**Orange peel grab for split firewood**

**Who and why**
- Firewood producers and contractors load split logs from heaps with a small excavator or crane. Buckets bring soil along, and timber grapples drop short logs.
- We want a hydraulic grab with its own rotator. Volume: 60 a year.

**Handling**
- Rated load 1,000 kg.
- Holds at least 150 litres when shut.
- Opens to at least 1,500 mm across the tips; no more than 2,000 mm wide overall.
- A 330 mm log lying across a gap must not drop out. Bark, snow and soil must.
- 7 kN closing force at each tip at 200 bar, also on an uneven heap.
- Closes within 4 s.
- Turns endlessly; half a turn, loaded, within 2.5 s.

**Carrier**
- Two double-acting functions, 200 bar, up to 40 l/min, relief valve at 250 bar. No electrics.
- Four hoses, G 3/8 with 60° cone.
- Hanger takes a 60 mm wide eye on a 30 mm pin.
- Customers swap rotators: 59 mm shaft, 30 mm cross pin. One must come off without opening the grab.
- The grab must also work under a plain hanger that passes no oil.

**Limits**
- Open height to the top of the eye: 1,100 mm at most, for work under shed roofs.
- Mass with rotator: 320 kg at most.
- Outdoors all year, in mud and rain. No hose may hang where logs can catch it.
- Pivots are greased and relined by the owner.

**Cost**
- Works cost about €5,000 with rotator; tooling under €10,000.

**Maker**
- A fabrication and machining firm with welding, turning, milling, plate cutting, forming and painting. Suppliers cover castings, forgings, heat treatment, plating, seals and hydraulics.

---

Heights are measured from the open tips, radii from the rotator's axis.

**What the grab must survive**

1. **Two load cases.** Hanging: (1,000 + 320 kg) × 9.81 = 12.9 kN, doubled for shock to 26 kN. Gripping: one tine stalls on a log while the carrier's relief valve holds 250 bar. With the cylinder at its best lever that gives 74 kN × 118 mm / 773 mm = 11.3 kN at the tip, and it sizes everything from tip to hub.

**Holding short logs, dropping dirt**

2. **Five tines with loops.** Shut, the load room has a radius of about 345 mm. Four tines 118 mm wide would leave gaps of about 400 mm, and five leave about 310 mm. Loops of 30 x 12 flat bar stand 190 mm out from the upper and middle of each tine, with a smaller one near the tip. At the widest place they cut the gap to about 200 mm. Closed shells would hold logs too, but also soil and snow. A sixth tine adds another cylinder and two hoses.

3. **One cylinder per tine.** A central cylinder with links closes all tines together, so the first log met stops them all. Five cylinders in parallel let each tine settle by itself.

**Staying low**

4. **Cylinders lie flat inside the tines.** The hinge is at radius 203, height 405. The base pin is at 275, 498 and the rod pin at 580, 481. Upright cylinders of the same 305 mm closed length would put their base pins near 786 and lift the rotator by 288 mm. The grab would then stand 1,226 mm high, over the limit. Flat, it stands 938 mm.

5. **63 mm bore, 35 mm rod, 134 mm stroke.** At 200 bar and 95% efficiency the push is 59 kN. The lever about the hinge is 97 mm at both ends of travel and 118 mm between, because the stroke straddles the best angle. The weakest place gives 59.2 kN × 96.5 mm = 5.7 kN m. Over 773 mm to the tip that is 7.4 kN. Pivot friction at 0.1 takes up to 0.25 kN m, which leaves 7.1 kN. A 50 mm bore would give 4.7 kN.

**A tine that hides its cylinder**

6. **Two 8 mm S355 sides with 6 mm strips between them.** A single 40 mm plate of the same outline weighs about 29 kg against about 20 kg for the box. Five of them use up the mass margin, and the cylinder would lie exposed. Cast tines would need patterns out of a small tooling budget. Laser-cut plate needs only weld jigs, so the cost aim settles it.

7. **Doublers where the box opens.** The back needs a window for the rod's eye. Where it ends, the tip's 11.3 kN acts at about 400 mm, so 4.5 kN m. The sides are 80 mm deep there, and alone would bear 4.5 kN m / (16 × 80²/6) = 264 MPa beside a weld. An 8 mm doubler inside each side bridges the step, and a 250 mm radius blends the edge.

8. **Hard tips.** Each is 450 HB wear plate, 40 mm thick, welded with preheat.

**A hub made of few plates**

9. **Five rolled webs.** Each 8 mm web forms one side of two neighbouring arms. Tongues on the 10 mm deck and floor hold an arm's webs 80 mm apart, so the 73 mm barrel swings between them with 3.5 mm a side.

10. **A deep socket.** The rotator's shaft sits in a turned socket that runs on 40 mm below the deck. Five ribs there lead side bending into the arms.

**Pivots the owner can reline**

11. **Fixed pins, greased bronze bushes.** Flags stop the pins turning, so only bushes wear. At 250 bar the push is 74 kN after friction. The base pair bears most: 74 kN / (2 × 30 × 35 mm) = 35 MPa. The rod pin bends most: 37 kN × 26 mm on a 30 mm pin is about 365 MPa. The pins are therefore 42CrMo4, induction hardened where they run.

**Turning, and getting oil through**

12. **A bought 30 kN vane rotator.** It carries the 26 kN and gives 674 N m at 200 bar. Load and tines have about 75 kg m² of inertia. Reaching 20 rpm in half a second takes about 315 N m. A geared slewing drive would need its own rotary joint.

13. **All grab hoses inside.** Oil leaves the shaft's end through two pipes that plug with O-rings into a steel distributor on the floor cover. The rotator therefore lifts out once its cross pin is drawn. Ten DN6 hoses run over the hinge bosses to the cylinders; in closing each feed hose carries 8 l/min. Two capped G 3/8 fittings on the deck reach the same galleries and feed the grab under a plain hanger. Two plugs with the pipes' O-rings then close the bores that the pipes leave open in the distributor. At 250 bar each is pushed out with 7.9 kN, which no O-ring holds, so a 15 mm plate lies over both on two M8 screws in the distributor's top. The plate is 58 mm round, cut away beside the deck hoses' fittings, and passes down the empty socket. Plugs, plate and screws come with the grab; until they are needed, grease fills the screws' holes. The model has these holes, but still lacks the plugs, their plate and its screws.

**Making, at 60 a year**

- Plates: laser-cut, the thick tips flame-cut; webs, back strips and inner strips rolled. Loops are bent.
- Bosses and eyes: turned from tube, bored after welding, since welding pulls them out of line.
- Tine pin holes: reamed in line after welding.
- Barrels: cold-drawn 80 x 63 tube, turned down behind the mouth, honed after the ports are welded on and before the cap is.
- Rods: C45, welded to their eyes, then ground and hard chromed.
- Glands and pistons: grey iron bar, which runs on steel without wear rings.
- Distributor: milled from round bar, zinc plated.
- Plugs for the plain hanger: turned, 20 mm thick and 15.5 mm long, tapped M6 on top for drawing them; their plate is laser-cut. All are zinc plated.
- Bought: rotator, bushes, seals, ring nuts, hoses, fittings.

**Assembly and service**

1. Weld the hub, bore it, paint it with bores masked, press in the bushes.
2. Weld each tine in a jig, doublers first; ream and paint.
3. Fit the deck fittings. Put the distributor and its hoses on the floor cover at the bench, raise it and screw it in.
4. Close the cylinders, pin them into the hub and connect their hoses outside the arms.
5. Slide each tine over its cylinder; fit hinge pin, rod pin and ring nuts.
6. Lower the rotator, its pipes plugging in, and fit the cross pin.
7. Grease, bleed, cycle, proof-load.

For hose service, undo the deck hoses and the cover's five outer screws. Cover and distributor then sink clear.

For a plain hanger, lift the rotator out, press the plugs in through the socket and screw their plate down with a long key. Then fit the hanger and connect the grip lines to the deck.

**Check against the brief**

- Load 1,000 kg: the rotator has 30 kN against 26 kN; the whole grab is to be proof-loaded.
- Volume: met, about 175 litres inside the tines against 150.
- Opening and width: met, 1,722 mm across the tips' circle against 1,500, and about 1,810 mm over the backs against 2,000.
- 330 mm logs: met with the grab shut, where the bare gap is about 310 mm. Logs held by tines that a full load keeps apart, and pieces slipping out end-on, are to be tested; if they drop, the loops must grow. Dirt falls through the open gaps.
- Tip force: not shown. 7.1 kN at the worst end of travel, against 7 kN, rests on assumed efficiency and friction. Each tip must be measured, also on an uneven heap; if one falls short, the bore must grow.
- Closing: met, 2.09 litres at 40 l/min takes 3.1 s against 4 s, which needs about 31 l/min.
- Turning: endless, met; half a turn takes 0.5 + 1.0 + 0.5 = 2.0 s against 2.5 s by calculation, to be tested loaded.
- Carrier's ports and eye, rotator's shaft: met, four G 3/8 with 60° cone, a 60 mm eye for a 30 mm pin, a 59 mm shaft with a 30 mm cross pin.
- Plain hanger: met by calculation once plugs, plate and screws are in the model, to be pressure-tested before release. The deck fittings feed the grab. With both plugs at 250 bar, 2 × 7.85 kN and 2 kN of prying make 17.7 kN, or 8.9 kN a screw, against a proof load of 21 kN for M8 in class 8.8. One plug alone bends the plate most: 7.85 kN × 18 mm / (40 × 15²/6 mm³) = 94 MPa.
- Rotator removal: met, by the cross pin and the carrier's connections. A replacement needs two G 3/8 ports, 30 mm apart, in a shaft's end 63 mm (± 3 mm) below the cross pin. The buyer must still say whether customers' rotators have them.
- Height: met, 938 mm against 1,100.
- Mass: met, the pieces add up to about 275 kg against 320; to be weighed.
- Hose routing, greasing and relining: met with the rotator fitted; no grab hose runs outside, and all three pivots of each tine have nipples and standard pressed-in bushes. Under a plain hanger the grip lines to the deck still need a guarded run. Weather and hose life are to be tested.
- Cost: neither the €5,000 nor the tooling is costed; both need quotes before release. Plate tines, a bought rotator and standard bushes serve it.

A weak spot I don't accept:
- No load-holding valve, so holding the load safely is missed: a burst closing hose releases it. Before release, each cylinder needs a pilot-operated check valve with its own 250 bar relief, since the check shuts out the carrier's; it must sit farther out on the barrel, with a steel pipe to the closing port, which has no room for it between the webs. A test must show that the loaded grab stays shut when a closing hose loses its pressure. The valve's type, its seat on the barrel and the runs of its pipe and pilot line have still to be worked out; the model lacks all of these, and the reliefs.

Weak spots still open:
- The hoses are rated 280 bar, close above the 250 bar relief. Pressure peaks must be measured; above 280 bar, stronger hoses are needed.
- I estimate local peaks of 275 MPa at the window's end, even with the doubler, and 225 MPa behind the barrel's thread. Both need strain gauges and a fatigue sum, for a number of grips that the buyer has yet to give; if it fails, the doubler or the barrel's mouth must be thicker.
- Shut, neighbouring tips are 3 mm apart. Weld distortion may make them touch just before the cylinders stop.

design.py (build123d, millimetres) builds the pieces and their assembly, and ends with product, the parts list, where each made piece names the folder of its shop programs. Its other words: bodies: what moves as one, the first standing still; joins: how the copies of a body hold; joints: a tree, each at 0 in the pose drawn; stops: copies that meet at the end of a range; loops: pins that close a linkage; followers: pushed along until they touch; springs: their two ends; cables: drawn only; order: each copy with the way it comes from, and how far; show: about six seconds of the product at work; stands: false if it is held, hung or bolted down; mounted: what a wall, door or bench holds; part_of: the larger machine; carries: the load of its use; yearly: how many are made in a year; spec: the ratings, loads, sizes and flows of such a product; drives: what moves each axis; tools: tool points with their payload. Part 1 of 2:

FILE: design.py
"""Five-tine hydraulic firewood grab under a three-tonne shaft rotator.

It opens to 1720. Shut, it holds 175 litres as a ball inside the tines, 200 out to the corners between them, and measures 910 over their backs.
A pair (r, z) lies in the middle plane of a tine: r from the rotator's axis, z above the open tips. w runs across the tine.
"""
import math

from build123d import *


# ---------------------------------------------------------------- skeleton
TINES = 5
PITCH = 360 / TINES
FRONT = -90  # bearing of tine 1
HINGE = Vector(203, 405)
ROD_PIN = Vector(580, 481)
BASE_PIN = Vector(275, 498)
STROKE = 134
BAR, RELIEF_BAR = 200, 250  # working pressure, and the carrier's relief valve
FLOW = 40  # litres a minute
RATED_KG, TIP_FORCE = 1000, 7000  # load in kg, closing force of a tine in N
PLAY = 0.06  # of a running fit, off the shaft
SLIP = 0.35  # of a laser-cut hole round what is welded into it
LEAD = 1  # lead-in chamfer
EDGE = 0.5  # broken edge

# ---------------------------------------------------------------- hub
PLATE_T = 10  # deck and floor
DECK_Z = 550  # its top
DECK_REACH, DECK_FILLET = 303, 170
ARM_W = 98  # of deck and floor
FLOOR_Z = 341  # its underside
FLOOR_REACH = 220
WEB_CHIN = Vector(282, 383)  # its lower edge rises to here
FLOOR_HOLE = 156
WEB_T, WEB_R = 8, 64
WEB_W = 96  # over the two webs of an arm
WEB_NOSE, WEB_NOSE_H = 315, 50  # round the base pin
FLOOR_TONGUE, DECK_TONGUE = 195, 283  # from here on, floor and deck are tongues between an arm's webs, and space them
RIB_H, RIB_END_H, RIB_REACH, RIB_SNIPE = 40, 10, 240, 8  # under the deck, they take the rotator's bending into the arms
NOTCH_W, NOTCH_H = 30, 54  # for a hose
JIG_HOLES, JIG_HOLE_D = [(212, 455), (270, 415)], 8  # behind the tine's sides, for the fixture that holds the web under the cutter
HINGE_BOSS_D, HINGE_BOSS_L = 55, 97
BASE_BOSS_D, BASE_BOSS_L = 54, 9  # welded inside the arm with an unbroken 6 mm fillet, then bored and faced
BASE_BOSS_SPIGOT, BASE_BOSS_DEEP = 48, 4  # it ends short of the web's face, so flag and circlip lie sunk
SOCKET_D, SOCKET_H, SOCKET_FOOT_D, SOCKET_FOOT_H, SOCKET_EDGE = 102, 82, 112, 15, 3
SOCKET_SPIGOT = 80  # it runs on below the deck, between the ribs
SOCKET_BORE = 59.2  # takes the rotator's 59 mm shaft; bored after welding
CROSS_Z, CROSS_D, CROSS_L = 600, 30, 150
CROSS_PLAY = 0.2
WASHER_D, WASHER_T = 45, 5  # DIN 1440
KEEPER_D, KEEPER_L, KEEPER_AT = 6, 80, 60  # spring pins ISO 8752
KEEPER_LEAN = 40  # so that they are driven in past the rotator
LID_D, LID_T, LID_PCD = 206, 8, 180  # floor cover
SCREW_D, SCREW_HEAD, SCREW_CLEAR, SCREW_CORE = 8, 17.92, 9, 6.8  # ISO 10642 M8
SCREW_L = 16  # set with medium threadlocker

# ---------------------------------------------------------------- tine
TINE_W, SIDE_T = 118, 8
STRIP_T = 6
ROOT_R = 42
SHOULDER = Vector(326, 568)
CROWN, CROWN_R = Vector(594, 529), 30
COVER_L = 236  # from the shoulder to the window
BACK_CENTRE, BACK_R, BACK_FROM = Vector(502, 102), 402, 66  # the window ends at this angle
WINDOW_BLEND = 250  # of the side's edge, where the window ends
DOUBLER_RISE, DOUBLER_BACK, DOUBLER_BELLY = 66, 50, (60, 74)  # it bridges the window's end: its length there, and its corners' angles on the strips
TIP_H, TIP_T, TIP_LAND, TIP_NOSE, TIP_R, TIP_BLEND = 65, 40, 7, 18, 45, 8
BELLY_CENTRE, BELLY_R = Vector(507, TIP_H), 354
BELLY_FROM = 95  # the inner strip starts this far from the root
DRAIN_W, DRAIN_H = 10, 5  # lets rain out of the tine, above the tip
LOOP_T, LOOP_W, LOOP_R, LOOP_STUB = 12, 30, 24, 38
# span between the stubs, slant of the legs, lean toward the load; then the middle and slope on the tine's side
UPPER_LOOP = {"span": 243, "slant": 39, "lean": 0, "at": Vector(620, 409), "slope": -17, "side": 1}
MIDDLE_LOOP = {"span": 243, "slant": 38, "lean": 5, "at": Vector(776, 325), "slope": -47, "side": -1}
LOWER_LOOP = {"span": 138, "slant": 33, "lean": 5, "at": Vector(868, 165), "slope": -79, "side": 1}

# ---------------------------------------------------------------- pivots
HINGE_THREAD, PIN_THREAD = 30, 25
HINGE_D, PIN_D, BASE_D = 35, 30, 35  # shanks of the hinge, rod and base pins
FINE = 1.5  # pitch of the pins', piston's and gland's threads
RELIEF_W, RELIEF_DEEP = 3, 1.15  # behind these threads
PIN_SPIGOT, PIN_FLOAT, PIN_THREAD_L = 24, 0.5, 13
FLAG_T, FLAG_R, FLAG_TAIL_R, FLAG_L = 8, 26, 14, 42
FLAG_WELD = 3  # chamfer for the flush welds of pins and pegs
HINGE_FLAG, ROD_FLAG = -8, 200  # where the flags point
BASE_FLAG, BASE_FLAG_T, BASE_FLAG_D, BASE_TAIL_W, BASE_TAIL_L = 290, 4, 46, 14, 38  # its tail lies in a pocket of the web's outer face, off the line from base pin to hinge
TAIL_PLAY = 1
PEG_D, PEG_HOLE = 12, 13
HINGE_NUT_D, HINGE_NUT_H, PIN_NUT_D, PIN_NUT_H = 44, 10.9, 38, 10.5  # GUK self-locking ring nuts
BUSH_WALL, BUSH_FLANGE = 2, 15  # ISO 3547
HINGE_BUSH_L, EYE_BUSH_L, BASE_BUSH_L = 35, 40, 30  # they bear under 40 MPa at the relief pressure
BUSH_GRIP = 0.06  # their oversize in an H7 seat
CLIP_T, CLIP_GROOVE, CLIP_SLOT, CLIP_EDGE = 1.5, 33, 1.6, 2.5  # DIN 471
NIPPLE_D, NIPPLE_CORE, NIPPLE_TAP = 8, 7, 8  # DIN 71412 A, M8 x 1
NIPPLE_WELL, NIPPLE_SUNK = 18, 11  # the nipple's recess in a pin's end
GREASE_D = 4
EYE_NIPPLE = 120  # degrees from the rod

# ---------------------------------------------------------------- cylinder; x from the base pin
BORE, BARREL_D, ROD_D = 63, 73, 35
EYE_D, ROD_EYE_L = 54, 94
BASE_EYE_L = 57
EYE_SEAT, EYE_SPIGOT = 23, 22  # floor and width of the pocket in the rod's eye
CAP_X, CAP_FLANGE, CAP_PLUG = 31, 7, 7
CAP_NECK_X, CAP_NECK, CAP_CONE_D = 21, 30, 62  # its back is a cone with a saddle for the base eye; the groove between them is welded all round, with 8 mm legs on the flanks
BARREL_WELD = 4  # bevel on the cap's flange, for its seam with the barrel
ROD_NOSE_D, ROD_NOSE_L = 21, 3  # stops on the cap
ROD_CONE, ROD_CONE_D = 5, 33  # lead-in for the seals
ROD_WELD = 6  # leg of the fillet that covers the rod's filled 45 degree groove; together 820 mm2 of throat
PISTON_L, PISTON_THREAD, PISTON_PLAY = 33, 24, 0.1
PISTON_STEP_D, PISTON_STEP_L = 55, 9  # oil passes round it
PISTON_GROOVE_AT, PISTON_GROOVE_D, PISTON_GROOVE_W = 16, 47.5, 6.3  # ISO 7425-1
PISTON_SEAT_D, PISTON_CORD = 25.5, 2.4  # an O-ring in the rod's thread relief seals the piston on the rod
GLAND_L, GLAND_FLANGE, GLAND_THREAD, GLAND_THREAD_L = 50, 6, 68, 16
GLAND_NOSE_D, GLAND_NOSE_L = 55, 8  # oil passes round it
ORING_AT, ORING_GROOVE_D, ORING_GROOVE_W, ORING_CORD = 12, 57.4, 4.2, 3.5
SEAL_AT, SEAL_D, SEAL_GROOVE_W, SEAL_H = 29, 45, 7.5, 7
WIPER_AT, WIPER_D, WIPER_GROOVE_W, WIPER_MOUTH = 43, 43, 4, 39
SQUEEZE = 1  # of rod seal, wiper and piston seal, which are drawn free
SPANNER_D, SPANNER_DEEP, GLAND_SPANNER, PISTON_SPANNER = 6, 6, 54, 39  # pin spanner holes
MOUTH_D, MOUTH_L, MOUTH_TAPER = 80, 23, 6  # the barrel keeps its tube's full wall where the gland stops the piston
RUNOUT_D, RUNOUT_AT, RUNOUT_W, RUNOUT_SLOPE, RUNOUT_R = 68.3, 17.5, 2.5, 25, 5  # behind the thread: a shallow, rounded dish whose far slope leads the seals in
PORT_W, PORT_OIL = 22, 6  # both ports are welded all round with a 3 mm fillet
BASE_PORT_X, BASE_PORT_R, BASE_PORT_L = 61, 52, 24  # it closes the tine: under the barrel, 11 clear of the cap's seam
BASE_OIL_X, BASE_OIL_W = 56, -4  # its hole in the barrel
PORT_R, PORT_ANGLE, PORT_L, PORT_CROSS = 53, -36, 26, 18  # it opens the tine

# ---------------------------------------------------------------- plumbing; ports are ISO 228
G14, G14_CORE, G38, G38_CORE, G_PITCH = 13.16, 11.8, 16.66, 15.25, 1.337  # G 1/4 and G 3/8, 19 threads an inch
STUD_L, PORT_TAP, PORT_DRILL = 11, 13.5, 17
BANJO_STUD, BANJO_TAP = 9.5, 11.5
BLOCK_AF, BLOCK_H, BLOCK_OIL = 100, 50, 8  # distributor
CLOSE_LEVEL, OPEN_LEVEL = 13, 25  # its two galleries
BLOCK_FEED_R, BLOCK_DECK_R = 18, 31  # where the rotator's oil and the deck's go down to them
BLOCK_SCREW_R, BLOCK_TAP, BLOCK_DRILL = 25, 11, 14
CLAMP_X, CLAMP_Y = 19, 3  # two M8 holes in its top, for the plate that holds plugs in the pipes' bores under a plain hanger
PLUG_D, PLUG_L, PLUG_DEEP, PLUG_FLOAT, PLUG_LEAD = 20, 12, 16, 3, 1.5  # the feed pipes plug into it, and may rise or sink so far
PLUG_GROOVE_AT, PLUG_GROOVE_D, PLUG_GROOVE_W, PLUG_CORD = 4, 16.1, 3.3, 2.5
PIPE_D, PIPE_HEX_H, PIPE_TAPER = 14, 12, 10  # slender, to follow the shaft's play in the socket
SEAL_RING_BORE, SEAL_RING_D, SEAL_RING_T = 17, 21, 1.5  # DIN 7603 A
BULKHEAD_R, BULKHEAD_HOLE, BULKHEAD_L, BULKHEAD_DROP = 175, 17.5, 58, 20
ELBOW_DOWN, ELBOW_OUT = 18, 27
HEX_H, NIPPLE_L, SWIVEL_L, FERRULE_L, SOCKET_L = 7, 10, 17, 28, 18  # of the hose fittings
BANJO_D, BANJO_H, BANJO_L, BANJO_HEAD = 23, 19, 45, 6
HOSE_BEND, HOSE_LEAN = 80, 25  # radius and angle of the cylinder hoses' first bend
HOSE_PASS, HOSE_DIP = Vector(40, -28, 44), 5  # the opening hose passes the cap so far below the axis, at this w and x
DN6 = {"thread": G14, "hex": 19, "bore": 5, "hose": 13, "ferrule": 18}
DN10 = {"thread": G38, "hex": 22, "bore": 9, "hose": 17, "ferrule": 22}

# ---------------------------------------------------------------- rotator; heights as above
SHAFT_D, SHAFT_END = 59, 537
NECK_D, NECK_Z, FLANGE_D, FLANGE_Z = 122, 657, 195, 683
RING_D, RING_Z, RING_H, RIB_R = 162, 728, 50, 12
TIE_BOLTS, TIE_PCD, TIE_D, TIE_L, TIE_SEAT = 10, 152, 10, 95, 695
HEAD_T, HEAD_W, HEAD_TOP, HEAD_FACE = 17, 132, 829, 52
LUG_Z, LUG_R, LUG_T, LUG_HOLE = 892, 46, 60, 30  # for the carrier's 30 mm pin
HEAD_PORTS = [(-49, 833), (-14, 838), (19, 828), (49, 840)]  # x and z of G 3/8: left, close, open, right
GUARD_T, GUARD_TOP, GUARD_WAIST, GUARD_HEM = 8, (122, 70, 118), (126, 78, 128), (136, 90, 145)  # half width, and y of the corners and the front
GUARD_DROP, GUARD_FLARE, CHEEK_TOP, CHEEK_BACK, CHEEK_DOME, GUARD_BOLT, GUARD_POST = 31, 12, 819, 30, 26, 87, 14
ROTOR_D, CAM_R, CAM_DWELL, CAM_RAMP = 100, 57, 32, 46
VANES, VANE_T, VANE_L, VANE_SLOT, VANE_POCKET, VANE_SPRING = 6, 8, 20, 30, 10, 5
JOURNAL_D, JOURNAL_TOP, COLLAR_H = 60, 818, 8
THRUST_D, THRUST_H, THRUST_BALL, THRUST_BALLS = 85, 17, 9.525, 21  # 51112
LINER_D, LINER_Z, LINER_L = 65, 678, 22
GROOVES, GROOVE_D, GROOVE_W = (790, 806), 68, 6  # they pass the grip oil into the shaft
ROTARY_SEALS, ROTARY_D, ROTARY_W = (662, 671, 782.5, 798, 813.5), 68, 4
GALLERIES, GALLERY_Z = (49.5, 61.5), 786  # they feed the chambers
SHAFT_PORT, SHAFT_WAY, SHAFT_OIL = 15, 21, 8
PLATE_SEAL_D, PLATE_SEAL_CORD = 134, 3


# ---------------------------------------------------------------- what follows from the sizes
def sin(a):
    return math.sin(math.radians(a))


def cos(a):
    return math.cos(math.radians(a))


def tan(a):
    return math.tan(math.radians(a))


def polar(length, angle):
    return Vector(length * cos(angle), length * sin(angle))


def bearing(v):
    return math.degrees(math.atan2(v.Y, v.X))


def opposite(a, b, c):
    """The angle between the sides a and b of a triangle."""
    return math.degrees(math.acos((a * a + b * b - c * c) / (2 * a * b)))


INSIDE_W = TINE_W - 2 * SIDE_T
WEB_FOOT, WEB_TOP = FLOOR_Z + PLATE_T, DECK_Z - PLATE_T
WEB_CENTRE = Vector((WEB_W / 2 + WEB_R) / tan(PITCH / 2), WEB_W / 2 + WEB_R)  # of its bend, in plan
WEB_BEND = 180 - PITCH
FLOOR_FILLET = WEB_CENTRE.Y - ARM_W / 2
BELLY_TO = bearing(HINGE - BELLY_CENTRE) - math.degrees(math.acos((ROOT_R + BELLY_R) / (HINGE - BELLY_CENTRE).length))
ROOT_TO = bearing(SHOULDER - HINGE) + math.degrees(math.acos(ROOT_R / (SHOULDER - HINGE).length))
BACK_TO = math.degrees(math.asin((TIP_H - BACK_CENTRE.Y) / BACK_R))
BELLY_STRAIGHT = math.sqrt((HINGE - BELLY_CENTRE).length ** 2 - (ROOT_R + BELLY_R) ** 2) - BELLY_FROM
TIP_AT = BELLY_CENTRE.X + BELLY_R
SHANK_END = FLAG_T + TINE_W + PIN_FLOAT
PIN_L = SHANK_END + PIN_THREAD_L
FLAG_AT = WEB_W / 2 - WEB_T + BASE_BOSS_DEEP  # w of the base bosses' outer faces
CLIP_AT = FLAG_AT + PIN_FLOAT
BASE_PIN_END = CLIP_AT + CLIP_SLOT + CLIP_EDGE
CLOSED_L = (ROD_PIN - BASE_PIN).length
TILT = bearing(ROD_PIN - BASE_PIN)
CRANK, FRAME = (ROD_PIN - HINGE).length, (BASE_PIN - HINGE).length
SWING = opposite(CRANK, FRAME, CLOSED_L + STROKE) - opposite(CRANK, FRAME, CLOSED_L)
BARREL_SWING = opposite(FRAME, CLOSED_L, CRANK) - opposite(FRAME, CLOSED_L + STROKE, CRANK)
BARREL_X = CAP_X + CAP_FLANGE
ROD_X = BARREL_X + CAP_PLUG
PISTON_X = ROD_X + ROD_NOSE_L
GLAND_X = PISTON_X + PISTON_L + STROKE
BARREL_L = GLAND_X + GLAND_L - GLAND_FLANGE - BARREL_X
ROD_SHOULDER = ROD_NOSE_L + PISTON_L
ROD_L = CLOSED_L - EYE_SEAT - ROD_X
EYE_DEEP = EYE_D / 2 - EYE_SEAT
ROD_PREP = (ROD_D - EYE_SPIGOT) / 2
PORT_X = GLAND_X + PORT_OIL / 2
BARREL_PORTS = [(BASE_OIL_X - BARREL_X, math.degrees(math.asin(2 * BASE_OIL_W / BARREL_D))), (PORT_X - BARREL_X, PORT_ANGLE)]  # close, open
BLOCK_PORTS = [(FRONT + k * PITCH + side * PITCH / 4, level) for k in range(TINES) for side, level in ((1, CLOSE_LEVEL), (-1, OPEN_LEVEL))]
BLOCK_PLUGS = [Vector(0, side * SHAFT_PORT) for side in (1, -1)]
BLOCK_FEEDS = [(polar(BLOCK_FEED_R, PITCH), CLOSE_LEVEL), (polar(BLOCK_FEED_R, PITCH + 180), OPEN_LEVEL),  # from the rotator
               (polar(BLOCK_DECK_R, -2 * PITCH), CLOSE_LEVEL), (polar(BLOCK_DECK_R, -PITCH / 2), OPEN_LEVEL)]  # from the deck
BLOCK_SCREWS = [polar(BLOCK_SCREW_R, angle) for angle in (-PITCH / 2, PITCH / 2, 180)]
PIPE_L = SHAFT_END - SEAL_RING_T - (FLOOR_Z + BLOCK_H - PLUG_DEEP + PLUG_FLOAT)
BULKHEADS = [(FRONT - PITCH / 2, BULKHEAD_DROP), (FRONT + PITCH / 2, 0)]
RING_TOP = RING_Z + RING_H
THRUST_Z = RING_Z - COLLAR_H - THRUST_H
CAM_MINOR = ROTOR_D / 2 + 0.1
UP = (Align.CENTER, Align.CENTER, Align.MIN)
DOWN = (Align.CENTER, Align.CENTER, Align.MAX)


def loop_leg(size):
    return (size["span"] / 2 - LOOP_R) / sin(size["slant"])


def turned(*points):
    """Half the section of a round piece about z, from (diameter, z) corners."""
    with BuildSketch(Plane.XZ) as half:
        Polygon(*[(d / 2, z) for d, z in points], align=None)
    return half.sketch


def groove(inner, outer, z, width):
    return turned((inner, z), (outer, z), (outer, z + width), (inner, z + width))


def drilled(d, depth, point=118):
    """A drilled hole from z = 0 down, with the drill's point."""
    with BuildPart() as hole:
        revolve(turned((0, 0), (d, 0), (d, -depth), (0, -depth - d / 2 / tan(point / 2))), Axis.Z)
    return hole.part


def tapped(d, core, thread, depth, point=140):
    """A blind tapped hole from z = 0 down."""
    with BuildPart() as hole:
        revolve(turned((0, 0), (d, 0), (d, -thread), (core, -thread), (core, -depth), (0, -depth - core / 2 * tan(90 - point / 2))), Axis.Z)
    return hole.part


def rims(part, d):
    return part.edges().filter_by(GeomType.CIRCLE).filter_by(lambda e: abs(e.radius - d / 2) < 0.01).sort_by(Axis.Z)


def hexagon(across, z=0):
    with BuildSketch(Plane.XY.offset(z)) as flats:
        RegularPolygon(across / 2, 6, major_radius=False)
    return flats.sketch


def star(reach, radius):
    """Five arms with a fillet between each two."""
    with BuildSketch() as plan:
        with PolarLocations(0, TINES, FRONT):
            Rectangle(reach, ARM_W, align=(Align.MIN, Align.CENTER))
        fillet(plan.vertices().sort_by_distance((0, 0, 0))[:TINES], radius)
    return plan.sketch


def band(centre, radius, thick, start, end):
    """The section of a bend, between two angles about its centre."""
    with BuildSketch() as section:
        with BuildLine():
            inner = CenterArc(centre, radius, start, end - start)
            outer = CenterArc(centre, radius + thick, start, end - start)
            Line(inner @ 0, outer @ 0)
            Line(inner @ 1, outer @ 1)
        make_face()
    return section.sketch


# ---------------------------------------------------------------- hub pieces
def tongued(reach, radius, start):
    """A star whose arms end in tongues."""
    with BuildSketch() as plan:
        add(star(reach, radius))
        with PolarLocations(start - SLIP, TINES, FRONT), GridLocations(0, WEB_W + 2 * WEB_T, 1, 2):
            Rectangle(reach, 4 * WEB_T, align=(Align.MIN, Align.CENTER), mode=Mode.SUBTRACT)
    return plan.sketch


def make_deck():
    with BuildPart() as deck:
        extrude(tongued(DECK_REACH, DECK_FILLET, DECK_TONGUE), PLATE_T)
        Hole((SOCKET_SPIGOT + SLIP) / 2)
        with Locations([polar(BULKHEAD_R, angle) for angle, _ in BULKHEADS]):
            Hole(BULKHEAD_HOLE / 2)
    return deck.part


def make_floor_plate():
    with BuildPart() as floor:
        extrude(tongued(FLOOR_REACH, FLOOR_FILLET, FLOOR_TONGUE), PLATE_T)
        Hole(FLOOR_HOLE / 2)
        with PolarLocations(LID_PCD / 2, TINES, FRONT):
            Hole(SCREW_D / 2)
    return floor.part


def web_leg():
    """One flat leg of a web, as (r, z)."""
    with BuildSketch() as leg:
        Polygon((WEB_CENTRE.X, WEB_FOOT), (FLOOR_TONGUE, WEB_FOOT), (FLOOR_TONGUE, FLOOR_Z), (FLOOR_REACH, FLOOR_Z), WEB_CHIN, (WEB_NOSE, BASE_PIN.Y - WEB_NOSE_H / 2),
                (WEB_NOSE, BASE_PIN.Y + WEB_NOSE_H / 2), (DECK_REACH, DECK_Z), (DECK_TONGUE, DECK_Z), (DECK_TONGUE, WEB_TOP), (WEB_CENTRE.X, WEB_TOP), align=None)
        with Locations(HINGE):
            Circle((HINGE_BOSS_D + SLIP) / 2, mode=Mode.SUBTRACT)
        with Locations(BASE_PIN):
            Circle((BASE_BOSS_SPIGOT + SLIP) / 2, mode=Mode.SUBTRACT)
        with Locations(JIG_HOLES):
            Circle(JIG_HOLE_D / 2, mode=Mode.SUBTRACT)
    return leg.sketch


def make_web():
    """One rolled plate is the side of two neighbouring arms."""
    middle, notch = -90 - WEB_BEND / 2, math.degrees(NOTCH_W / (WEB_R + WEB_T / 2))
    with BuildPart() as web:
        with BuildSketch(Plane((0, WEB_W / 2, -WEB_FOOT), (1, 0, 0), (0, -1, 0))):
            add(web_leg())
        extrude(amount=WEB_T)
        mirror(about=Plane.XZ.rotated((0, 0, PITCH / 2)))
        extrude(band(WEB_CENTRE, WEB_R, WEB_T, -90 - WEB_BEND, -90), WEB_TOP - WEB_FOOT, dir=(0, 0, 1))
        with BuildSketch(Plane.XY.offset(WEB_TOP - WEB_FOOT)):
            add(band(WEB_CENTRE, WEB_R - 1, WEB_T + 2, middle - notch / 2, middle + notch / 2))
        extrude(amount=NOTCH_H, dir=(0, 0, -1), mode=Mode.SUBTRACT)
        with BuildSketch(Plane((BASE_PIN.X, FLAG_AT, BASE_PIN.Y - WEB_FOOT), (1, 0, 0), (0, -1, 0))):
            with Locations(polar(BASE_TAIL_L / 2, BASE_FLAG)):
                SlotCenterToCenter(BASE_TAIL_L, BASE_TAIL_W + TAIL_PLAY, BASE_FLAG)
        extrude(amount=WEB_T, dir=(0, 1, 0), mode=Mode.SUBTRACT)  # for the base flag's tail, level with the boss's face
    return web.part


def make_deck_rib():
    """Its corner between deck and socket lies on the origin, and is sniped for their seam."""
    length = RIB_REACH - SOCKET_SPIGOT / 2
    with BuildPart() as rib:
        with BuildSketch():
            Polygon((0, -RIB_H), (length, -RIB_END_H), (length, 0), (RIB_SNIPE, 0), (0, -RIB_SNIPE), align=None)
        extrude(amount=PLATE_T)
    return rib.part


def sleeve(outside, bore, length):
    with BuildPart() as tube:
        Cylinder(outside / 2, length)
        Hole(bore / 2)
        chamfer(tube.edges().filter_by(GeomType.CIRCLE), LEAD)
    return tube.part


def make_hinge_boss():
    return sleeve(HINGE_BOSS_D, HINGE_D + 2 * BUSH_WALL, HINGE_BOSS_L)


def make_base_boss():
    with BuildPart() as boss:
        Cylinder(BASE_BOSS_D / 2, BASE_BOSS_L, align=DOWN)
        Cylinder(BASE_BOSS_SPIGOT / 2, BASE_BOSS_DEEP, align=UP)
        Hole(BASE_D / 2)
        chamfer([*rims(boss, BASE_D), rims(boss, BASE_BOSS_D)[0], rims(boss, BASE_BOSS_SPIGOT)[-1]], EDGE)
    return boss.part


def make_socket():
    with BuildPart() as socket:
        Cylinder(SOCKET_D / 2, SOCKET_H, align=UP)
        Cylinder(SOCKET_FOOT_D / 2, SOCKET_FOOT_H, align=UP)
        Cylinder(SOCKET_SPIGOT / 2, PLATE_T + RIB_H, align=DOWN)
        Hole(SOCKET_BORE / 2)
        chamfer([rims(socket, SOCKET_D)[-1], rims(socket, SOCKET_FOOT_D)[-1]], SOCKET_EDGE)
        chamfer([*rims(socket, SOCKET_BORE), rims(socket, SOCKET_SPIGOT)[0]], LEAD)
        with Locations(Plane.YZ.shift_origin((0, 0, CROSS_Z - DECK_Z))):
            Hole(CROSS_D / 2)
    return socket.part


def make_cross_pin():
    with BuildPart() as pin:
        Cylinder((CROSS_D - CROSS_PLAY) / 2, CROSS_L)
        chamfer(pin.edges().filter_by(GeomType.CIRCLE), 2 * LEAD)
        with Locations([radial(0, 0, side * KEEPER_AT) for side in (1, -1)]):
            Hole(KEEPER_D / 2)
    return pin.part


def lid_screws():
    return [polar(LID_PCD / 2, FRONT + k * PITCH) for k in range(TINES)] + BLOCK_SCREWS


def make_floor_cover():
    with BuildPart() as cover:
        Cylinder(LID_D / 2, LID_T, align=UP)
        with Locations([Pos(at) * Rot(180, 0, 0) for at in lid_screws()]):
            CounterSinkHole(SCREW_CLEAR / 2, SCREW_HEAD / 2, counter_sink_angle=90)
    return cover.part


def radial(angle, r, z):
    """A place on the rim of something round, its z pointing outward."""
    return Rot(0, 0, angle) * Pos(r, 0, z) * Rot(0, 90, 0)


def make_distributor():
    """Two stars of drillings, one above the other: five cylinder ports, a feed pipe's bore and a deck port on each."""
    side_port, top_port = tapped(G14, G14_CORE, BANJO_TAP, PORT_TAP), tapped(G38, G38_CORE, PORT_TAP, PLUG_DEEP, 180)
    with BuildPart() as block:
        with BuildSketch():
            RegularPolygon(BLOCK_AF / 2, 2 * TINES, major_radius=False, rotation=PITCH / 4)
        extrude(amount=BLOCK_H)
        with Locations([radial(angle, BLOCK_AF / 2, level) for angle, level in BLOCK_PORTS]):
            add(side_port, mode=Mode.SUBTRACT)
        for angle, level in BLOCK_PORTS:
            with Locations(radial(angle, BLOCK_AF / 2, level)):
                add(drilled(BLOCK_OIL, BLOCK_AF / 2 - 1), mode=Mode.SUBTRACT)
        with Locations([at + (0, 0, BLOCK_H) for at in BLOCK_PLUGS]):
            Hole(PLUG_D / 2, PLUG_DEEP)
            Cone(PLUG_D / 2, PLUG_D / 2 + PLUG_LEAD * tan(30), PLUG_LEAD, align=DOWN, mode=Mode.SUBTRACT)
        with Locations([at + (0, 0, BLOCK_H) for at, _ in BLOCK_FEEDS[2:]]):
            add(top_port, mode=Mode.SUBTRACT)
        for at, level in BLOCK_FEEDS:
            with Locations(at + (0, 0, BLOCK_H - PLUG_DEEP)):
                add(drilled(BLOCK_OIL, BLOCK_H - PLUG_DEEP - level, 140), mode=Mode.SUBTRACT)
        with Locations([(side * CLAMP_X, CLAMP_Y, BLOCK_H) for side in (1, -1)]):
            add(tapped(SCREW_D, SCREW_CORE, BLOCK_TAP, BLOCK_DRILL), mode=Mode.SUBTRACT)
        with Locations([Pos(at) * Rot(180, 0, 0) for at in BLOCK_SCREWS]):
            add(tapped(SCREW_D, SCREW_CORE, BLOCK_TAP, BLOCK_DRILL), mode=Mode.SUBTRACT)
    return block.part


def make_feed_pipe():
    """A G 3/8 stud for the end of the rotator's shaft, and a plug for the distributor; both pipes pass through the socket."""
    stud, plug, d = -SEAL_RING_T - STUD_L, PIPE_L - PLUG_L, PLUG_D - PLAY
    with BuildPart() as pipe:
        revolve(turned((0, stud), (G38, stud), (G38, 0), (d, 0), (d, PIPE_HEX_H), (PIPE_D, PIPE_HEX_H + PIPE_TAPER), (PIPE_D, plug - PIPE_TAPER), (d, plug), (d, PIPE_L), (0, PIPE_L)), Axis.Z)
        chamfer([rims(pipe, G38)[0], rims(pipe, d)[-1]], LEAD)
        extrude(hexagon(DN10["hex"]), PIPE_HEX_H)
        Hole(BLOCK_OIL / 2)
        revolve(groove(G38 - 2 * RELIEF_DEEP, G38, -RELIEF_W, RELIEF_W), Axis.Z, mode=Mode.SUBTRACT)
        revolve(groove(PLUG_GROOVE_D, PLUG_D, PIPE_L - PLUG_GROOVE_AT - PLUG_GROOVE_W, PLUG_GROOVE_W), Axis.Z, mode=Mode.SUBTRACT)
    return pipe.part


# ---------------------------------------------------------------- tine pieces
def peg_places():
    return [HINGE + polar(FLAG_L, HINGE_FLAG), ROD_PIN + polar(FLAG_L, ROD_FLAG)]


def side_outline():
    """A side plate's edge, about the hinge."""
    with BuildSketch() as side:
        with BuildLine():
            root = CenterArc((0, 0), ROOT_R, ROOT_TO, BELLY_TO + 180 - ROOT_TO)
            belly = CenterArc(BELLY_CENTRE - HINGE, BELLY_R, 0, BELLY_TO)
            back = CenterArc(BACK_CENTRE - HINGE, BACK_R, BACK_TO, BACK_FROM - BACK_TO)
            Line(root @ 1, belly @ 1)
            Line(belly @ 0, back @ 0)
            Polyline(back @ 1, CROWN - HINGE, SHOULDER - HINGE, root @ 0)
        make_face()
        fillet(side.vertices().sort_by_distance(CROWN - HINGE)[0], CROWN_R)
        fillet(side.vertices().sort_by_distance(back @ 1)[0], WINDOW_BLEND)
    return side.sketch


def make_side_plate():
    with BuildPart() as plate:
        extrude(side_outline(), SIDE_T, dir=(0, 0, 1))
        Hole(HINGE_D / 2)
        with Locations(ROD_PIN - HINGE):
            Hole(PIN_D / 2)
    return plate.part


def make_peg_plate():
    """The side plate that the pins' flags lie on."""
    with BuildPart() as plate:
        add(make_side_plate())
        with Locations([at - HINGE for at in peg_places()]):
            Hole((PEG_D + SLIP) / 2)
    return plate.part


def make_doubler():
    """It lies inside each side, between the strips, and runs from the closed box into the window, where the back strip butts on its step; about the rod pin."""
    with BuildPart() as doubler:
        with BuildSketch():
            with BuildLine():
                back = CenterArc(BACK_CENTRE - ROD_PIN, BACK_R - STRIP_T, DOUBLER_BACK, BACK_FROM - DOUBLER_BACK)
                belly = CenterArc(BELLY_CENTRE - ROD_PIN, BELLY_R + STRIP_T, DOUBLER_BELLY[0], DOUBLER_BELLY[1] - DOUBLER_BELLY[0])
                butt = PolarLine(back @ 1, STRIP_T, BACK_FROM)
                edge = PolarLine(butt @ 1, DOUBLER_RISE, bearing(CROWN - ROD_PIN - butt @ 1))
                Line(edge @ 1, belly @ 1)
                Line(belly @ 0, back @ 0)
            make_face()
        extrude(amount=SIDE_T, dir=(0, 0, 1))
    return doubler.part


def make_back_strip():
    with BuildPart() as strip:
        with BuildSketch(Plane.XZ):
            add(band((0, BACK_R), BACK_R - STRIP_T, STRIP_T, -90, BACK_FROM - BACK_TO - 90))
        extrude(amount=INSIDE_W / 2, both=True)
    return strip.part


def make_inner_strip():
    drain = math.degrees(DRAIN_H / (BELLY_R + STRIP_T / 2))
    with BuildPart() as strip:
        with BuildSketch(Plane.XZ):
            add(band((0, BELLY_R + STRIP_T), BELLY_R, STRIP_T, -90, BELLY_TO - 90))
            Rectangle(BELLY_STRAIGHT, STRIP_T, align=(Align.MAX, Align.MIN))
        extrude(amount=INSIDE_W / 2, both=True)
        with BuildSketch(Plane.XZ):
            add(band((0, BELLY_R + STRIP_T), BELLY_R - 1, STRIP_T + 2, BELLY_TO - 90 - drain, BELLY_TO - 90 + drain))
        extrude(amount=DRAIN_W / 2, both=True, mode=Mode.SUBTRACT)
    return strip.part


def make_cylinder_cover():
    with BuildPart() as cover:
        Box(COVER_L, INSIDE_W, STRIP_T, align=(Align.MIN, Align.CENTER, Align.MIN))
    return cover.part


def make_tip():
    """A blunt wedge: it lies on its inner face, its point toward +x."""
    with BuildPart() as tip:
        with BuildSketch() as plan:
            Rectangle(TIP_H, TINE_W, align=(Align.MIN, Align.CENTER))
            fillet(plan.vertices().group_by(Axis.X)[-1], TIP_R)
        extrude(amount=TIP_T)
        with BuildSketch(Plane.XZ) as bevel:
            Polygon((LEAD, TIP_T), (TIP_H - TIP_NOSE, TIP_LAND), (TIP_H, TIP_LAND), (TIP_H, TIP_T), align=None)
            fillet(bevel.vertices().sort_by_distance((TIP_H - TIP_NOSE, TIP_LAND))[0], TIP_BLEND)
        extrude(amount=TINE_W, both=True, mode=Mode.SUBTRACT)
    return tip.part


def loop(size):
    """Flat bar bent to a V with two stubs, whose ends are cut so that it leans toward the load."""
    span, slant, lean, leg = size["span"], size["slant"], size["lean"], loop_leg(size)
    with BuildPart() as bar:
        with BuildLine() as path:
            stub = Line((-span / 2, -LOOP_T), (-span / 2, LOOP_STUB))
            knee = JernArc(stub @ 1, stub % 1, LOOP_R, -slant)
            rise = PolarLine(knee @ 1, leg, 90 - slant)
            point = JernArc(rise @ 1, rise % 1, LOOP_R, 2 * slant - 180)
            fall = PolarLine(point @ 1, leg, slant - 90)
            knee = JernArc(fall @ 1, fall % 1, LOOP_R, -slant)
            Line(knee @ 1, (span / 2, -LOOP_T))
        with BuildSketch(Plane(stub @ 0, (1, 0, 0), (0, 1, 0))):
            Rectangle(LOOP_T, LOOP_W)
        sweep(path=path.line)
        split(bisect_by=Plane((0, 0, 0), (1, 0, 0), (0, cos(lean), sin(lean))))
    return bar.part


def make_upper_loop():
    return loop(UPPER_LOOP)


def make_middle_loop():
    return loop(MIDDLE_LOOP)


def make_lower_loop():
    return loop(LOWER_LOOP)


def make_flag_peg():
    with BuildPart() as peg:
        Cylinder(PEG_D / 2, SIDE_T + FLAG_T, align=UP)
        chamfer(rims(peg, PEG_D)[0], LEAD)
        chamfer(rims(peg, PEG_D)[-1], FLAG_WELD)
    return peg.part


# ---------------------------------------------------------------- pins
def flag_outline():
    flank = math.degrees(math.acos((FLAG_R - FLAG_TAIL_R) / FLAG_L))
    with BuildSketch() as flag:
        with BuildLine():
            head = CenterArc((0, 0), FLAG_R, flank, 360 - 2 * flank)
            tail = CenterArc((FLAG_L, 0), FLAG_TAIL_R, -flank, 2 * flank)
            Line(head @ 1, tail @ 0)
            Line(tail @ 1, head @ 0)
        make_face()
        Circle((PIN_SPIGOT + SLIP) / 2, mode=Mode.SUBTRACT)
        with Locations((FLAG_L, 0)):
            Circle(PEG_HOLE / 2, mode=Mode.SUBTRACT)
    return flag.sketch


def make_pin_flag():
    with BuildPart() as flag:
        extrude(flag_outline(), FLAG_T, dir=(0, 0, 1))
    return flag.part


def flag_pin(d, thread):
    """A spigot for the flag, the shank, and a thread whose nut seats on the shank's end."""
    with BuildPart() as pin:
        Cylinder(PIN_SPIGOT / 2, FLAG_T, align=UP)
        with Locations((0, 0, FLAG_T)):
            Cylinder((d - PLAY) / 2, SHANK_END - FLAG_T, align=UP)
        with Locations((0, 0, SHANK_END)):
            Cylinder(thread / 2 - RELIEF_DEEP, RELIEF_W, align=UP)
        with Locations((0, 0, PIN_L)):
            Cylinder(thread / 2, PIN_THREAD_L - RELIEF_W, align=DOWN)
        chamfer([rims(pin, d - PLAY)[-1], rims(pin, thread)[-1]], LEAD)
        chamfer(rims(pin, PIN_SPIGOT)[0], FLAG_WELD)
    return pin.part


def grease_way(length):
    """A recess for the nipple, its thread, and a drilling down to a cross hole at that length."""
    with BuildPart() as way:
        Cylinder(NIPPLE_WELL / 2, NIPPLE_SUNK, align=DOWN)
        with Locations((0, 0, -NIPPLE_SUNK)):
            add(tapped(NIPPLE_D, NIPPLE_CORE, NIPPLE_TAP, length - NIPPLE_SUNK + GREASE_D))
        with Locations(Pos(0, 0, -length) * Rot(0, 90, 0)):
            Cylinder(GREASE_D / 2, HINGE_D, align=UP)
    return way.part


def make_hinge_pin():
    with BuildPart() as pin:
        add(flag_pin(HINGE_D, HINGE_THREAD))
        with Locations((0, 0, PIN_L)):
            add(grease_way(PIN_L - FLAG_T - TINE_W / 2), mode=Mode.SUBTRACT)
    return pin.part


def make_rod_pin():
    return flag_pin(PIN_D, PIN_THREAD)


def make_base_flag():
    with BuildPart() as flag:
        with BuildSketch():
            Circle(BASE_FLAG_D / 2)
            Rectangle(BASE_TAIL_L, BASE_TAIL_W, align=(Align.MIN, Align.CENTER))
            Circle((PIN_SPIGOT + SLIP) / 2, mode=Mode.SUBTRACT)
        extrude(amount=BASE_FLAG_T)
    return flag.part


def make_base_pin():
    """Its flag keeps it from turning, so that only the greased bushes wear; a circlip holds the other end."""
    with BuildPart() as pin:
        with Locations((0, 0, -FLAG_AT)):
            Cylinder((BASE_D - PLAY) / 2, FLAG_AT + BASE_PIN_END, align=UP)
            Cylinder(PIN_SPIGOT / 2, BASE_FLAG_T, align=DOWN)
        chamfer(rims(pin, BASE_D - PLAY)[-1], LEAD)
        chamfer(rims(pin, PIN_SPIGOT)[0], FLAG_WELD)
        revolve(groove(CLIP_GROOVE, BASE_D, CLIP_AT, CLIP_SLOT), Axis.Z, mode=Mode.SUBTRACT)
        with Locations((0, 0, BASE_PIN_END)):
            add(grease_way(BASE_PIN_END), mode=Mode.SUBTRACT)
    return pin.part


# ---------------------------------------------------------------- cylinder pieces
def runout(near, far):
    """The dish behind the barrel's thread as (diameter, depth in the mouth) corners, its slopes running to the diameters near and far."""
    slope = lambda d: (RUNOUT_D - d) / 2 / tan(RUNOUT_SLOPE)
    return [(near, RUNOUT_AT - slope(near)), (RUNOUT_D, RUNOUT_AT), (RUNOUT_D, RUNOUT_AT + RUNOUT_W), (far, RUNOUT_AT + RUNOUT_W + slope(far))]


def make_barrel():
    collar = BARREL_L - MOUTH_L
    with BuildPart() as barrel:
        revolve(turned((BORE, 0), (BARREL_D, 0), (BARREL_D, collar - MOUTH_TAPER), (MOUTH_D, collar), (MOUTH_D, BARREL_L), (GLAND_THREAD, BARREL_L),
                       *[(d, BARREL_L - deep) for d, deep in runout(GLAND_THREAD, BORE)]), Axis.Z)
        chamfer(rims(barrel, BARREL_D)[0], EDGE)
        fillet(rims(barrel, RUNOUT_D)[0], RUNOUT_R)
        with Locations([radial(angle, BARREL_D / 2, z) for z, angle in BARREL_PORTS]):
            Hole(PORT_OIL / 2, BARREL_D - BORE)
    return barrel.part


def make_barrel_cap():
    """A plug and a flange for the barrel, and a saddle for the base eye; about the base pin, which lies along y."""
    plug = BORE - PISTON_PLAY
    with BuildPart() as cap:
        revolve(turned((0, CAP_NECK_X), (CAP_NECK, CAP_NECK_X), (CAP_CONE_D, CAP_X), (BARREL_D, CAP_X), (BARREL_D, BARREL_X), (plug, BARREL_X), (plug, ROD_X), (0, ROD_X)), Axis.Z)
        chamfer(rims(cap, BARREL_D)[-1], BARREL_WELD)
        chamfer([rims(cap, BARREL_D)[0], rims(cap, plug)[-1]], LEAD)
        Cylinder(EYE_D / 2, BARREL_D, rotation=(90, 0, 0), mode=Mode.SUBTRACT)
    return cap.part


def make_base_eye():
    return sleeve(EYE_D, BASE_D + 2 * BUSH_WALL, BASE_EYE_L)


def make_rod_eye():
    """A cross tube with a pocket on its +x side for the rod."""
    with BuildPart() as tube:
        add(sleeve(EYE_D, PIN_D + 2 * BUSH_WALL, ROD_EYE_L))
        with Locations(radial(0, EYE_SEAT, 0)):
            Cylinder(EYE_SPIGOT / 2, EYE_D, align=UP, mode=Mode.SUBTRACT)
        with Locations(radial(-EYE_NIPPLE, 0, 0)):
            Cylinder(NIPPLE_D / 2, EYE_D, align=UP, mode=Mode.SUBTRACT)
    return tube.part


def make_base_port():
    """A weld-on lug whose saddle lies on the barrel, on its -x side; the G 1/4 port for a banjo faces +y."""
    with BuildPart() as lug:
        with BuildSketch():
            with Locations((BASE_PORT_L / 2, 0)):
                Rectangle(BASE_PORT_R, PORT_W, align=(Align.MAX, Align.CENTER))
            with Locations((-BASE_PORT_R, 0)):
                Circle(BARREL_D / 2, mode=Mode.SUBTRACT)
        extrude(amount=BASE_PORT_L / 2, both=True)
        with Locations(radial(90, PORT_W / 2, 0)):
            add(tapped(G14, G14_CORE, BANJO_TAP, PORT_DRILL, 180), mode=Mode.SUBTRACT)
        with Locations(Pos(0, BASE_OIL_W, 0) * radial(180, PORT_W, BASE_OIL_X - BASE_PORT_X)):
            add(drilled(PORT_OIL, PORT_W), mode=Mode.SUBTRACT)
    return lug.part


def make_port_block():
    """A weld-on G 1/4 port whose saddle lies on the barrel, on its -x side."""
    with BuildPart() as block:
        with BuildSketch():
            Circle(PORT_W / 2)
            Rectangle(PORT_W, PORT_W, align=(Align.MAX, Align.CENTER))
            with Locations((-PORT_R, 0)):
                Circle(BARREL_D / 2, mode=Mode.SUBTRACT)
        extrude(amount=PORT_L)
        with Locations(Rot(180, 0, 0)):
            add(tapped(G14, G14_CORE, PORT_TAP, PORT_CROSS + PORT_OIL / 2, 180), mode=Mode.SUBTRACT)
        with Locations(radial(180, 0, PORT_CROSS)):
            Cylinder(PORT_OIL / 2, PORT_W, align=UP, mode=Mode.SUBTRACT)
    return block.part


def make_gland():
    flange = GLAND_L - GLAND_FLANGE
    thread, pilot = flange - GLAND_THREAD_L, BORE - PLAY
    with BuildPart() as gland:
        revolve(turned((ROD_D, 0), (GLAND_NOSE_D, 0), (GLAND_NOSE_D, GLAND_NOSE_L), (pilot, GLAND_NOSE_L), (pilot, thread), (GLAND_THREAD, thread),
                       (GLAND_THREAD, flange), (MOUTH_D, flange), (MOUTH_D, GLAND_L), (ROD_D, GLAND_L)), Axis.Z)
        chamfer([rims(gland, GLAND_NOSE_D)[0], rims(gland, pilot)[0], rims(gland, GLAND_THREAD)[0], rims(gland, MOUTH_D)[-1], rims(gland, ROD_D)[0]], LEAD)
        revolve(groove(GLAND_THREAD - 2 * RELIEF_DEEP, GLAND_THREAD, flange - RELIEF_W, RELIEF_W), Axis.Z, mode=Mode.SUBTRACT)
        revolve(groove(ORING_GROOVE_D, BORE, ORING_AT, ORING_GROOVE_W), Axis.Z, mode=Mode.SUBTRACT)
        revolve(groove(ROD_D, SEAL_D, SEAL_AT, SEAL_GROOVE_W), Axis.Z, mode=Mode.SUBTRACT)
        revolve(groove(ROD_D, WIPER_D, WIPER_AT, WIPER_GROOVE_W), Axis.Z, mode=Mode.SUBTRACT)
        revolve(groove(ROD_D, WIPER_MOUTH, WIPER_AT, GLAND_L - WIPER_AT), Axis.Z, mode=Mode.SUBTRACT)
        with Locations([(side * GLAND_SPANNER / 2, 0, GLAND_L) for side in (1, -1)]):
            add(drilled(SPANNER_D, SPANNER_DEEP), mode=Mode.SUBTRACT)
    return gland.part


def make_piston():
    with BuildPart() as piston:
        Cylinder(PISTON_STEP_D / 2, PISTON_STEP_L, align=UP)
        with Locations((0, 0, PISTON_L)):
            Cylinder((BORE - PISTON_PLAY) / 2, PISTON_L - PISTON_STEP_L, align=DOWN)
        chamfer([*rims(piston, BORE - PISTON_PLAY), rims(piston, PISTON_STEP_D)[0]], LEAD)
        with Locations((0, 0, PISTON_L)):
            CounterBoreHole(PISTON_THREAD / 2, PISTON_SEAT_D / 2, RELIEF_W)
        chamfer(rims(piston, PISTON_SEAT_D)[-1], EDGE)
        revolve(groove(PISTON_GROOVE_D, BORE, PISTON_GROOVE_AT, PISTON_GROOVE_W), Axis.Z, mode=Mode.SUBTRACT)
        with Locations([Pos(side * PISTON_SPANNER / 2, 0, 0) * Rot(180, 0, 0) for side in (1, -1)]):
            add(drilled(SPANNER_D, SPANNER_DEEP), mode=Mode.SUBTRACT)
    return piston.part


def make_rod():
    d, spigot = ROD_D - PISTON_PLAY, EYE_SPIGOT - SLIP
    with BuildPart() as rod:
        revolve(turned((0, 0), (ROD_NOSE_D, 0), (ROD_NOSE_D, ROD_NOSE_L), (PISTON_THREAD, ROD_NOSE_L), (PISTON_THREAD, ROD_SHOULDER), (ROD_CONE_D, ROD_SHOULDER),
                       (d, ROD_SHOULDER + ROD_CONE), (d, ROD_L - EYE_DEEP - ROD_PREP), (spigot, ROD_L - EYE_DEEP), (spigot, ROD_L), (0, ROD_L)), Axis.Z)
        chamfer([rims(rod, ROD_NOSE_D)[0], rims(rod, PISTON_THREAD)[0]], LEAD)
        revolve(groove(PISTON_THREAD - 2 * RELIEF_DEEP, PISTON_THREAD, ROD_SHOULDER - RELIEF_W, RELIEF_W), Axis.Z, mode=Mode.SUBTRACT)
    return rod.part


# ---------------------------------------------------------------- bought: bushes, seals, fasteners
def flanged_bush(bore, length):
    outside = bore + 2 * BUSH_WALL + BUSH_GRIP
    with BuildPart() as bush:
        Cylinder(outside / 2, length - BUSH_WALL, align=DOWN)
        Cylinder((bore + BUSH_FLANGE) / 2, BUSH_WALL, align=UP)
        Hole(bore / 2)
        chamfer([rims(bush, outside)[0], *rims(bush, bore)], EDGE)
    return bush.part


def make_hinge_bush():
    return flanged_bush(HINGE_D, HINGE_BUSH_L)


def make_eye_bush():
    return flanged_bush(PIN_D, EYE_BUSH_L)


def make_base_bush():
    return flanged_bush(BASE_D, BASE_BUSH_L)


def ring_nut(thread, outside, height):
    with BuildPart() as nut:
        Cylinder(outside / 2, height, align=UP)
        chamfer(nut.edges().sort_by(Axis.Z)[-1], 2 * LEAD)
        Hole(thread / 2)
        with PolarLocations(outside / 2, 4, 45):
            Box(4, 5, height, align=UP, mode=Mode.SUBTRACT)  # for a hook spanner
    return nut.part


def make_hinge_nut():
    return ring_nut(HINGE_THREAD, HINGE_NUT_D, HINGE_NUT_H)


def make_rod_pin_nut():
    return ring_nut(PIN_THREAD, PIN_NUT_D, PIN_NUT_H)


def make_circlip():
    inner, back, lug, gap = CLIP_GROOVE / 2, 3.9, 5.6, 4.2
    with BuildPart() as ring:
        with BuildSketch():
            with Locations((0, 0.2 * back)):
                Circle(inner + 0.8 * back)
            with Locations((0, -0.6 * inner)):
                Rectangle(3 * gap, inner + lug, align=(Align.CENTER, Align.MAX))
            Circle(inner + lug, mode=Mode.INTERSECT)
            Circle(inner, mode=Mode.SUBTRACT)
            Rectangle(gap, inner + 2 * lug, align=(Align.CENTER, Align.MAX), mode=Mode.SUBTRACT)
            with Locations((-gap, -inner - lug / 2), (gap, -inner - lug / 2)):
                Circle(1, mode=Mode.SUBTRACT)  # for the pliers
        extrude(amount=CLIP_T)
    return ring.part


def make_grease_nipple():
    with BuildPart() as nipple:
        revolve(turned((2.5, -5.5), (NIPPLE_D - 1, -5.5), (NIPPLE_D, -5), (NIPPLE_D, 0), (6, 0), (6, 3), (4.9, 4.4), (4.9, 5.8), (6.5, 6.8), (6.5, 7.9), (3.2, 10.5), (0, 10.5), (0, 3), (2.5, 3)), Axis.Z)
        extrude(hexagon(9), 3)
        with Locations((0, 0, 3)):
            Cylinder(1.25, 3, align=DOWN, mode=Mode.SUBTRACT)
    return nipple.part


def make_cross_washer():
    with BuildPart() as washer:
        Cylinder(WASHER_D / 2, WASHER_T, align=UP)
        Hole(CROSS_D / 2)
    return washer.part


def make_spring_pin():
    with BuildPart() as pin:
        Cylinder(KEEPER_D / 2, KEEPER_L)
        chamfer(pin.edges().filter_by(GeomType.CIRCLE), EDGE)
        Hole(0.3 * KEEPER_D)
        Box(0.6, KEEPER_D, KEEPER_L, align=(Align.CENTER, Align.MIN, Align.CENTER), mode=Mode.SUBTRACT)
    return pin.part


def make_cover_screw():
    with BuildPart() as screw:
        revolve(turned((0, 0), (SCREW_HEAD, 0), (SCREW_D, (SCREW_D - SCREW_HEAD) / 2), (SCREW_D, 0.8 - SCREW_L), (SCREW_D - 1.6, -SCREW_L), (0, -SCREW_L)), Axis.Z)
        extrude(hexagon(5), -3.5, mode=Mode.SUBTRACT)
    return screw.part


def make_rod_seal():
    """A U-cup: its heel on z = 0, its lips toward the oil."""
    middle = (ROD_D + SEAL_D) / 2
    with BuildPart() as seal:
        revolve(turned((ROD_D + 0.4, 0), (SEAL_D - 0.4, 0), (SEAL_D + SQUEEZE, SEAL_H - 1.3), (SEAL_D - 1.2, SEAL_H), (middle + 2, SEAL_H), (middle, SEAL_H / 2), (middle - 2, SEAL_H),
                       (ROD_D + 1.2, SEAL_H), (ROD_D - SQUEEZE, SEAL_H - 1.3)), Axis.Z)
    return seal.part

def make_wiper():
    lip = GLAND_L - WIPER_AT
    with BuildPart() as wiper:
        revolve(turned((ROD_D + 1, 0), (WIPER_D, 0), (WIPER_D, WIPER_GROOVE_W), (WIPER_MOUTH, WIPER_GROOVE_W), (ROD_D + 1.5, lip), (ROD_D - SQUEEZE, lip), (ROD_D + 1, WIPER_GROOVE_W)), Axis.Z)
    return wiper.part


def o_ring(middle, cord):
    with BuildPart() as ring:
        Torus(middle / 2, cord / 2)
    return ring.part


def make_gland_o_ring():
    return o_ring((BORE + ORING_GROOVE_D) / 2, ORING_CORD)


def make_piston_o_ring():
    return o_ring((PISTON_SEAT_D + PISTON_THREAD - 2 * RELIEF_DEEP) / 2, PISTON_CORD)


def make_pipe_o_ring():
    return o_ring((PLUG_D + PLUG_GROOVE_D) / 2, PLUG_CORD)


def make_piston_seal():
    with BuildPart() as seal:
        Cylinder(BORE / 2 + SQUEEZE, PISTON_GROOVE_W, align=UP)
        chamfer(seal.edges().filter_by(GeomType.CIRCLE), 2 * SQUEEZE)
        Hole(PISTON_GROOVE_D / 2)
    return seal.part


# ---------------------------------------------------------------- bought: hose fittings, each standing on the face that it seats on
# Their sealing cones and face seals are left undrawn
def ferrule(size, z):
    """The crimped sleeve from z on, with the room for its hose."""
    end = z + FERRULE_L
    return turned((size["bore"], z), (size["ferrule"] - 2, z), (size["ferrule"], z + 2), (size["ferrule"], end - 1), (size["ferrule"] - 1, end), (size["hose"] + 0.4, end),
                  (size["hose"] + 0.4, end - SOCKET_L), (size["bore"], end - SOCKET_L))


def stud_end(size):
    with BuildPart() as end:
        Cylinder(size["thread"] / 2, STUD_L, align=DOWN)
        extrude(hexagon(size["hex"]), HEX_H)
        Hole(size["bore"] / 2)
        revolve(ferrule(size, HEX_H), Axis.Z)
    return end.part


def swivel_end(size):
    with BuildPart() as end:
        extrude(hexagon(size["hex"]), SWIVEL_L)
        Cylinder(size["thread"] / 2, NIPPLE_L - 1, align=UP, mode=Mode.SUBTRACT)
        Hole(size["bore"] / 2)
        revolve(ferrule(size, SWIVEL_L), Axis.Z)
    return end.part


def adapter(size):
    with BuildPart() as fitting:
        Cylinder(size["thread"] / 2, STUD_L, align=DOWN)
        extrude(hexagon(size["hex"]), HEX_H)
        Cylinder(size["thread"] / 2, HEX_H + NIPPLE_L, align=UP)
        Hole(size["bore"] / 2)
    return fitting.part


def make_cylinder_hose_swivel():
    return swivel_end(DN6)


def make_deck_hose_stud():
    return stud_end(DN10)


def make_deck_hose_swivel():
    return swivel_end(DN10)


def make_port_adapter():
    return adapter(DN6)


def make_head_adapter():
    return adapter(DN10)


def make_banjo():
    with BuildPart() as sleeve_end:
        Cylinder(5, BANJO_L - FERRULE_L, align=UP)
        revolve(ferrule(DN6, BANJO_L - FERRULE_L), Axis.Z)
    with BuildPart() as banjo:
        Cylinder(BANJO_D / 2, BANJO_H, align=UP)
        with Locations(radial(0, 0, BANJO_H / 2)):
            add(sleeve_end.part)
            Cylinder(DN6["bore"] / 2, BANJO_L, align=UP, mode=Mode.SUBTRACT)
        Hole(G14 / 2 + 0.1)
        with Locations((0, 0, BANJO_H / 2)):
            Cylinder(BANJO_D / 2 - 2.5, BANJO_H / 2, mode=Mode.SUBTRACT)  # the oil runs round the bolt
    return banjo.part


def make_banjo_bolt():
    with BuildPart() as bolt:
        Cylinder(G14 / 2, BANJO_H + BANJO_STUD, align=DOWN)
        extrude(hexagon(DN6["hex"]), BANJO_HEAD)
        with Locations((0, 0, -BANJO_H - BANJO_STUD)):
            Cylinder(PORT_OIL / 2, BANJO_STUD + 0.75 * BANJO_H, align=UP, mode=Mode.SUBTRACT)
        with Locations(radial(0, 0, -BANJO_H / 2)):
            Hole(DN6["bore"] / 2)
    return bolt.part


def make_bulkhead_elbow():
    with BuildPart() as elbow:
        Cylinder(G38 / 2, BULKHEAD_L, align=UP)
        extrude(hexagon(DN10["hex"]), -HEX_H)
        with Locations((0, 0, -ELBOW_DOWN)):
            Box(20, 20, 2 * (ELBOW_DOWN - HEX_H))
        with Locations(radial(0, 0, -ELBOW_DOWN)):
            Cylinder(G38 / 2, ELBOW_OUT, align=UP)
            Cylinder(4, ELBOW_OUT, align=UP, mode=Mode.SUBTRACT)
        with Locations((0, 0, -ELBOW_DOWN - 5)):
            Cylinder(DN10["bore"] / 2, 2 * BULKHEAD_L, align=UP, mode=Mode.SUBTRACT)
    return elbow.part


def make_bulkhead_nut():
    with BuildPart() as nut:
        extrude(hexagon(DN10["hex"] + 2), HEX_H)
        Hole(G38 / 2)
    return nut.part


def make_bulkhead_cap():
    with BuildPart() as cap:
        extrude(hexagon(DN10["hex"]), SWIVEL_L - 3)
        Cylinder(8, SWIVEL_L, align=UP)
        Cylinder(G38 / 2, NIPPLE_L, align=UP, mode=Mode.SUBTRACT)
    return cap.part


# ---------------------------------------------------------------- bought: the vane rotator, its pieces at their heights
def make_rotator_housing():
    bore = JOURNAL_D + 0.2
    with BuildPart() as housing:
        revolve(turned((bore, NECK_Z), (NECK_D, NECK_Z), (NECK_D, FLANGE_Z), (FLANGE_D, FLANGE_Z), (FLANGE_D, RING_Z), (THRUST_D + 1, RING_Z), (THRUST_D + 1, THRUST_Z),
                       (LINER_D, THRUST_Z), (LINER_D, LINER_Z), (bore, LINER_Z)), Axis.Z)
        fillet([rims(housing, NECK_D)[0], *rims(housing, FLANGE_D)], 3)
        for z in ROTARY_SEALS[:2]:
            revolve(groove(JOURNAL_D, ROTARY_D, z - ROTARY_W / 2, ROTARY_W), Axis.Z, mode=Mode.SUBTRACT)
        with Locations(Pos(0, 0, FLANGE_Z) * Rot(180, 0, 0)), PolarLocations(TIE_PCD / 2, TIE_BOLTS, 180 / TIE_BOLTS):
            CounterBoreHole(TIE_D / 2 + 0.25, 9, TIE_SEAT - FLANGE_Z)
    return housing.part


def chamber_ports():
    """Each gallery feeds one end of both chambers."""
    return [polar(r, side * (CAM_DWELL + CAM_RAMP / 2) + half) for side, r in ((1, GALLERIES[0] + 4), (-1, GALLERIES[1] - 5)) for half in (0, 180)]
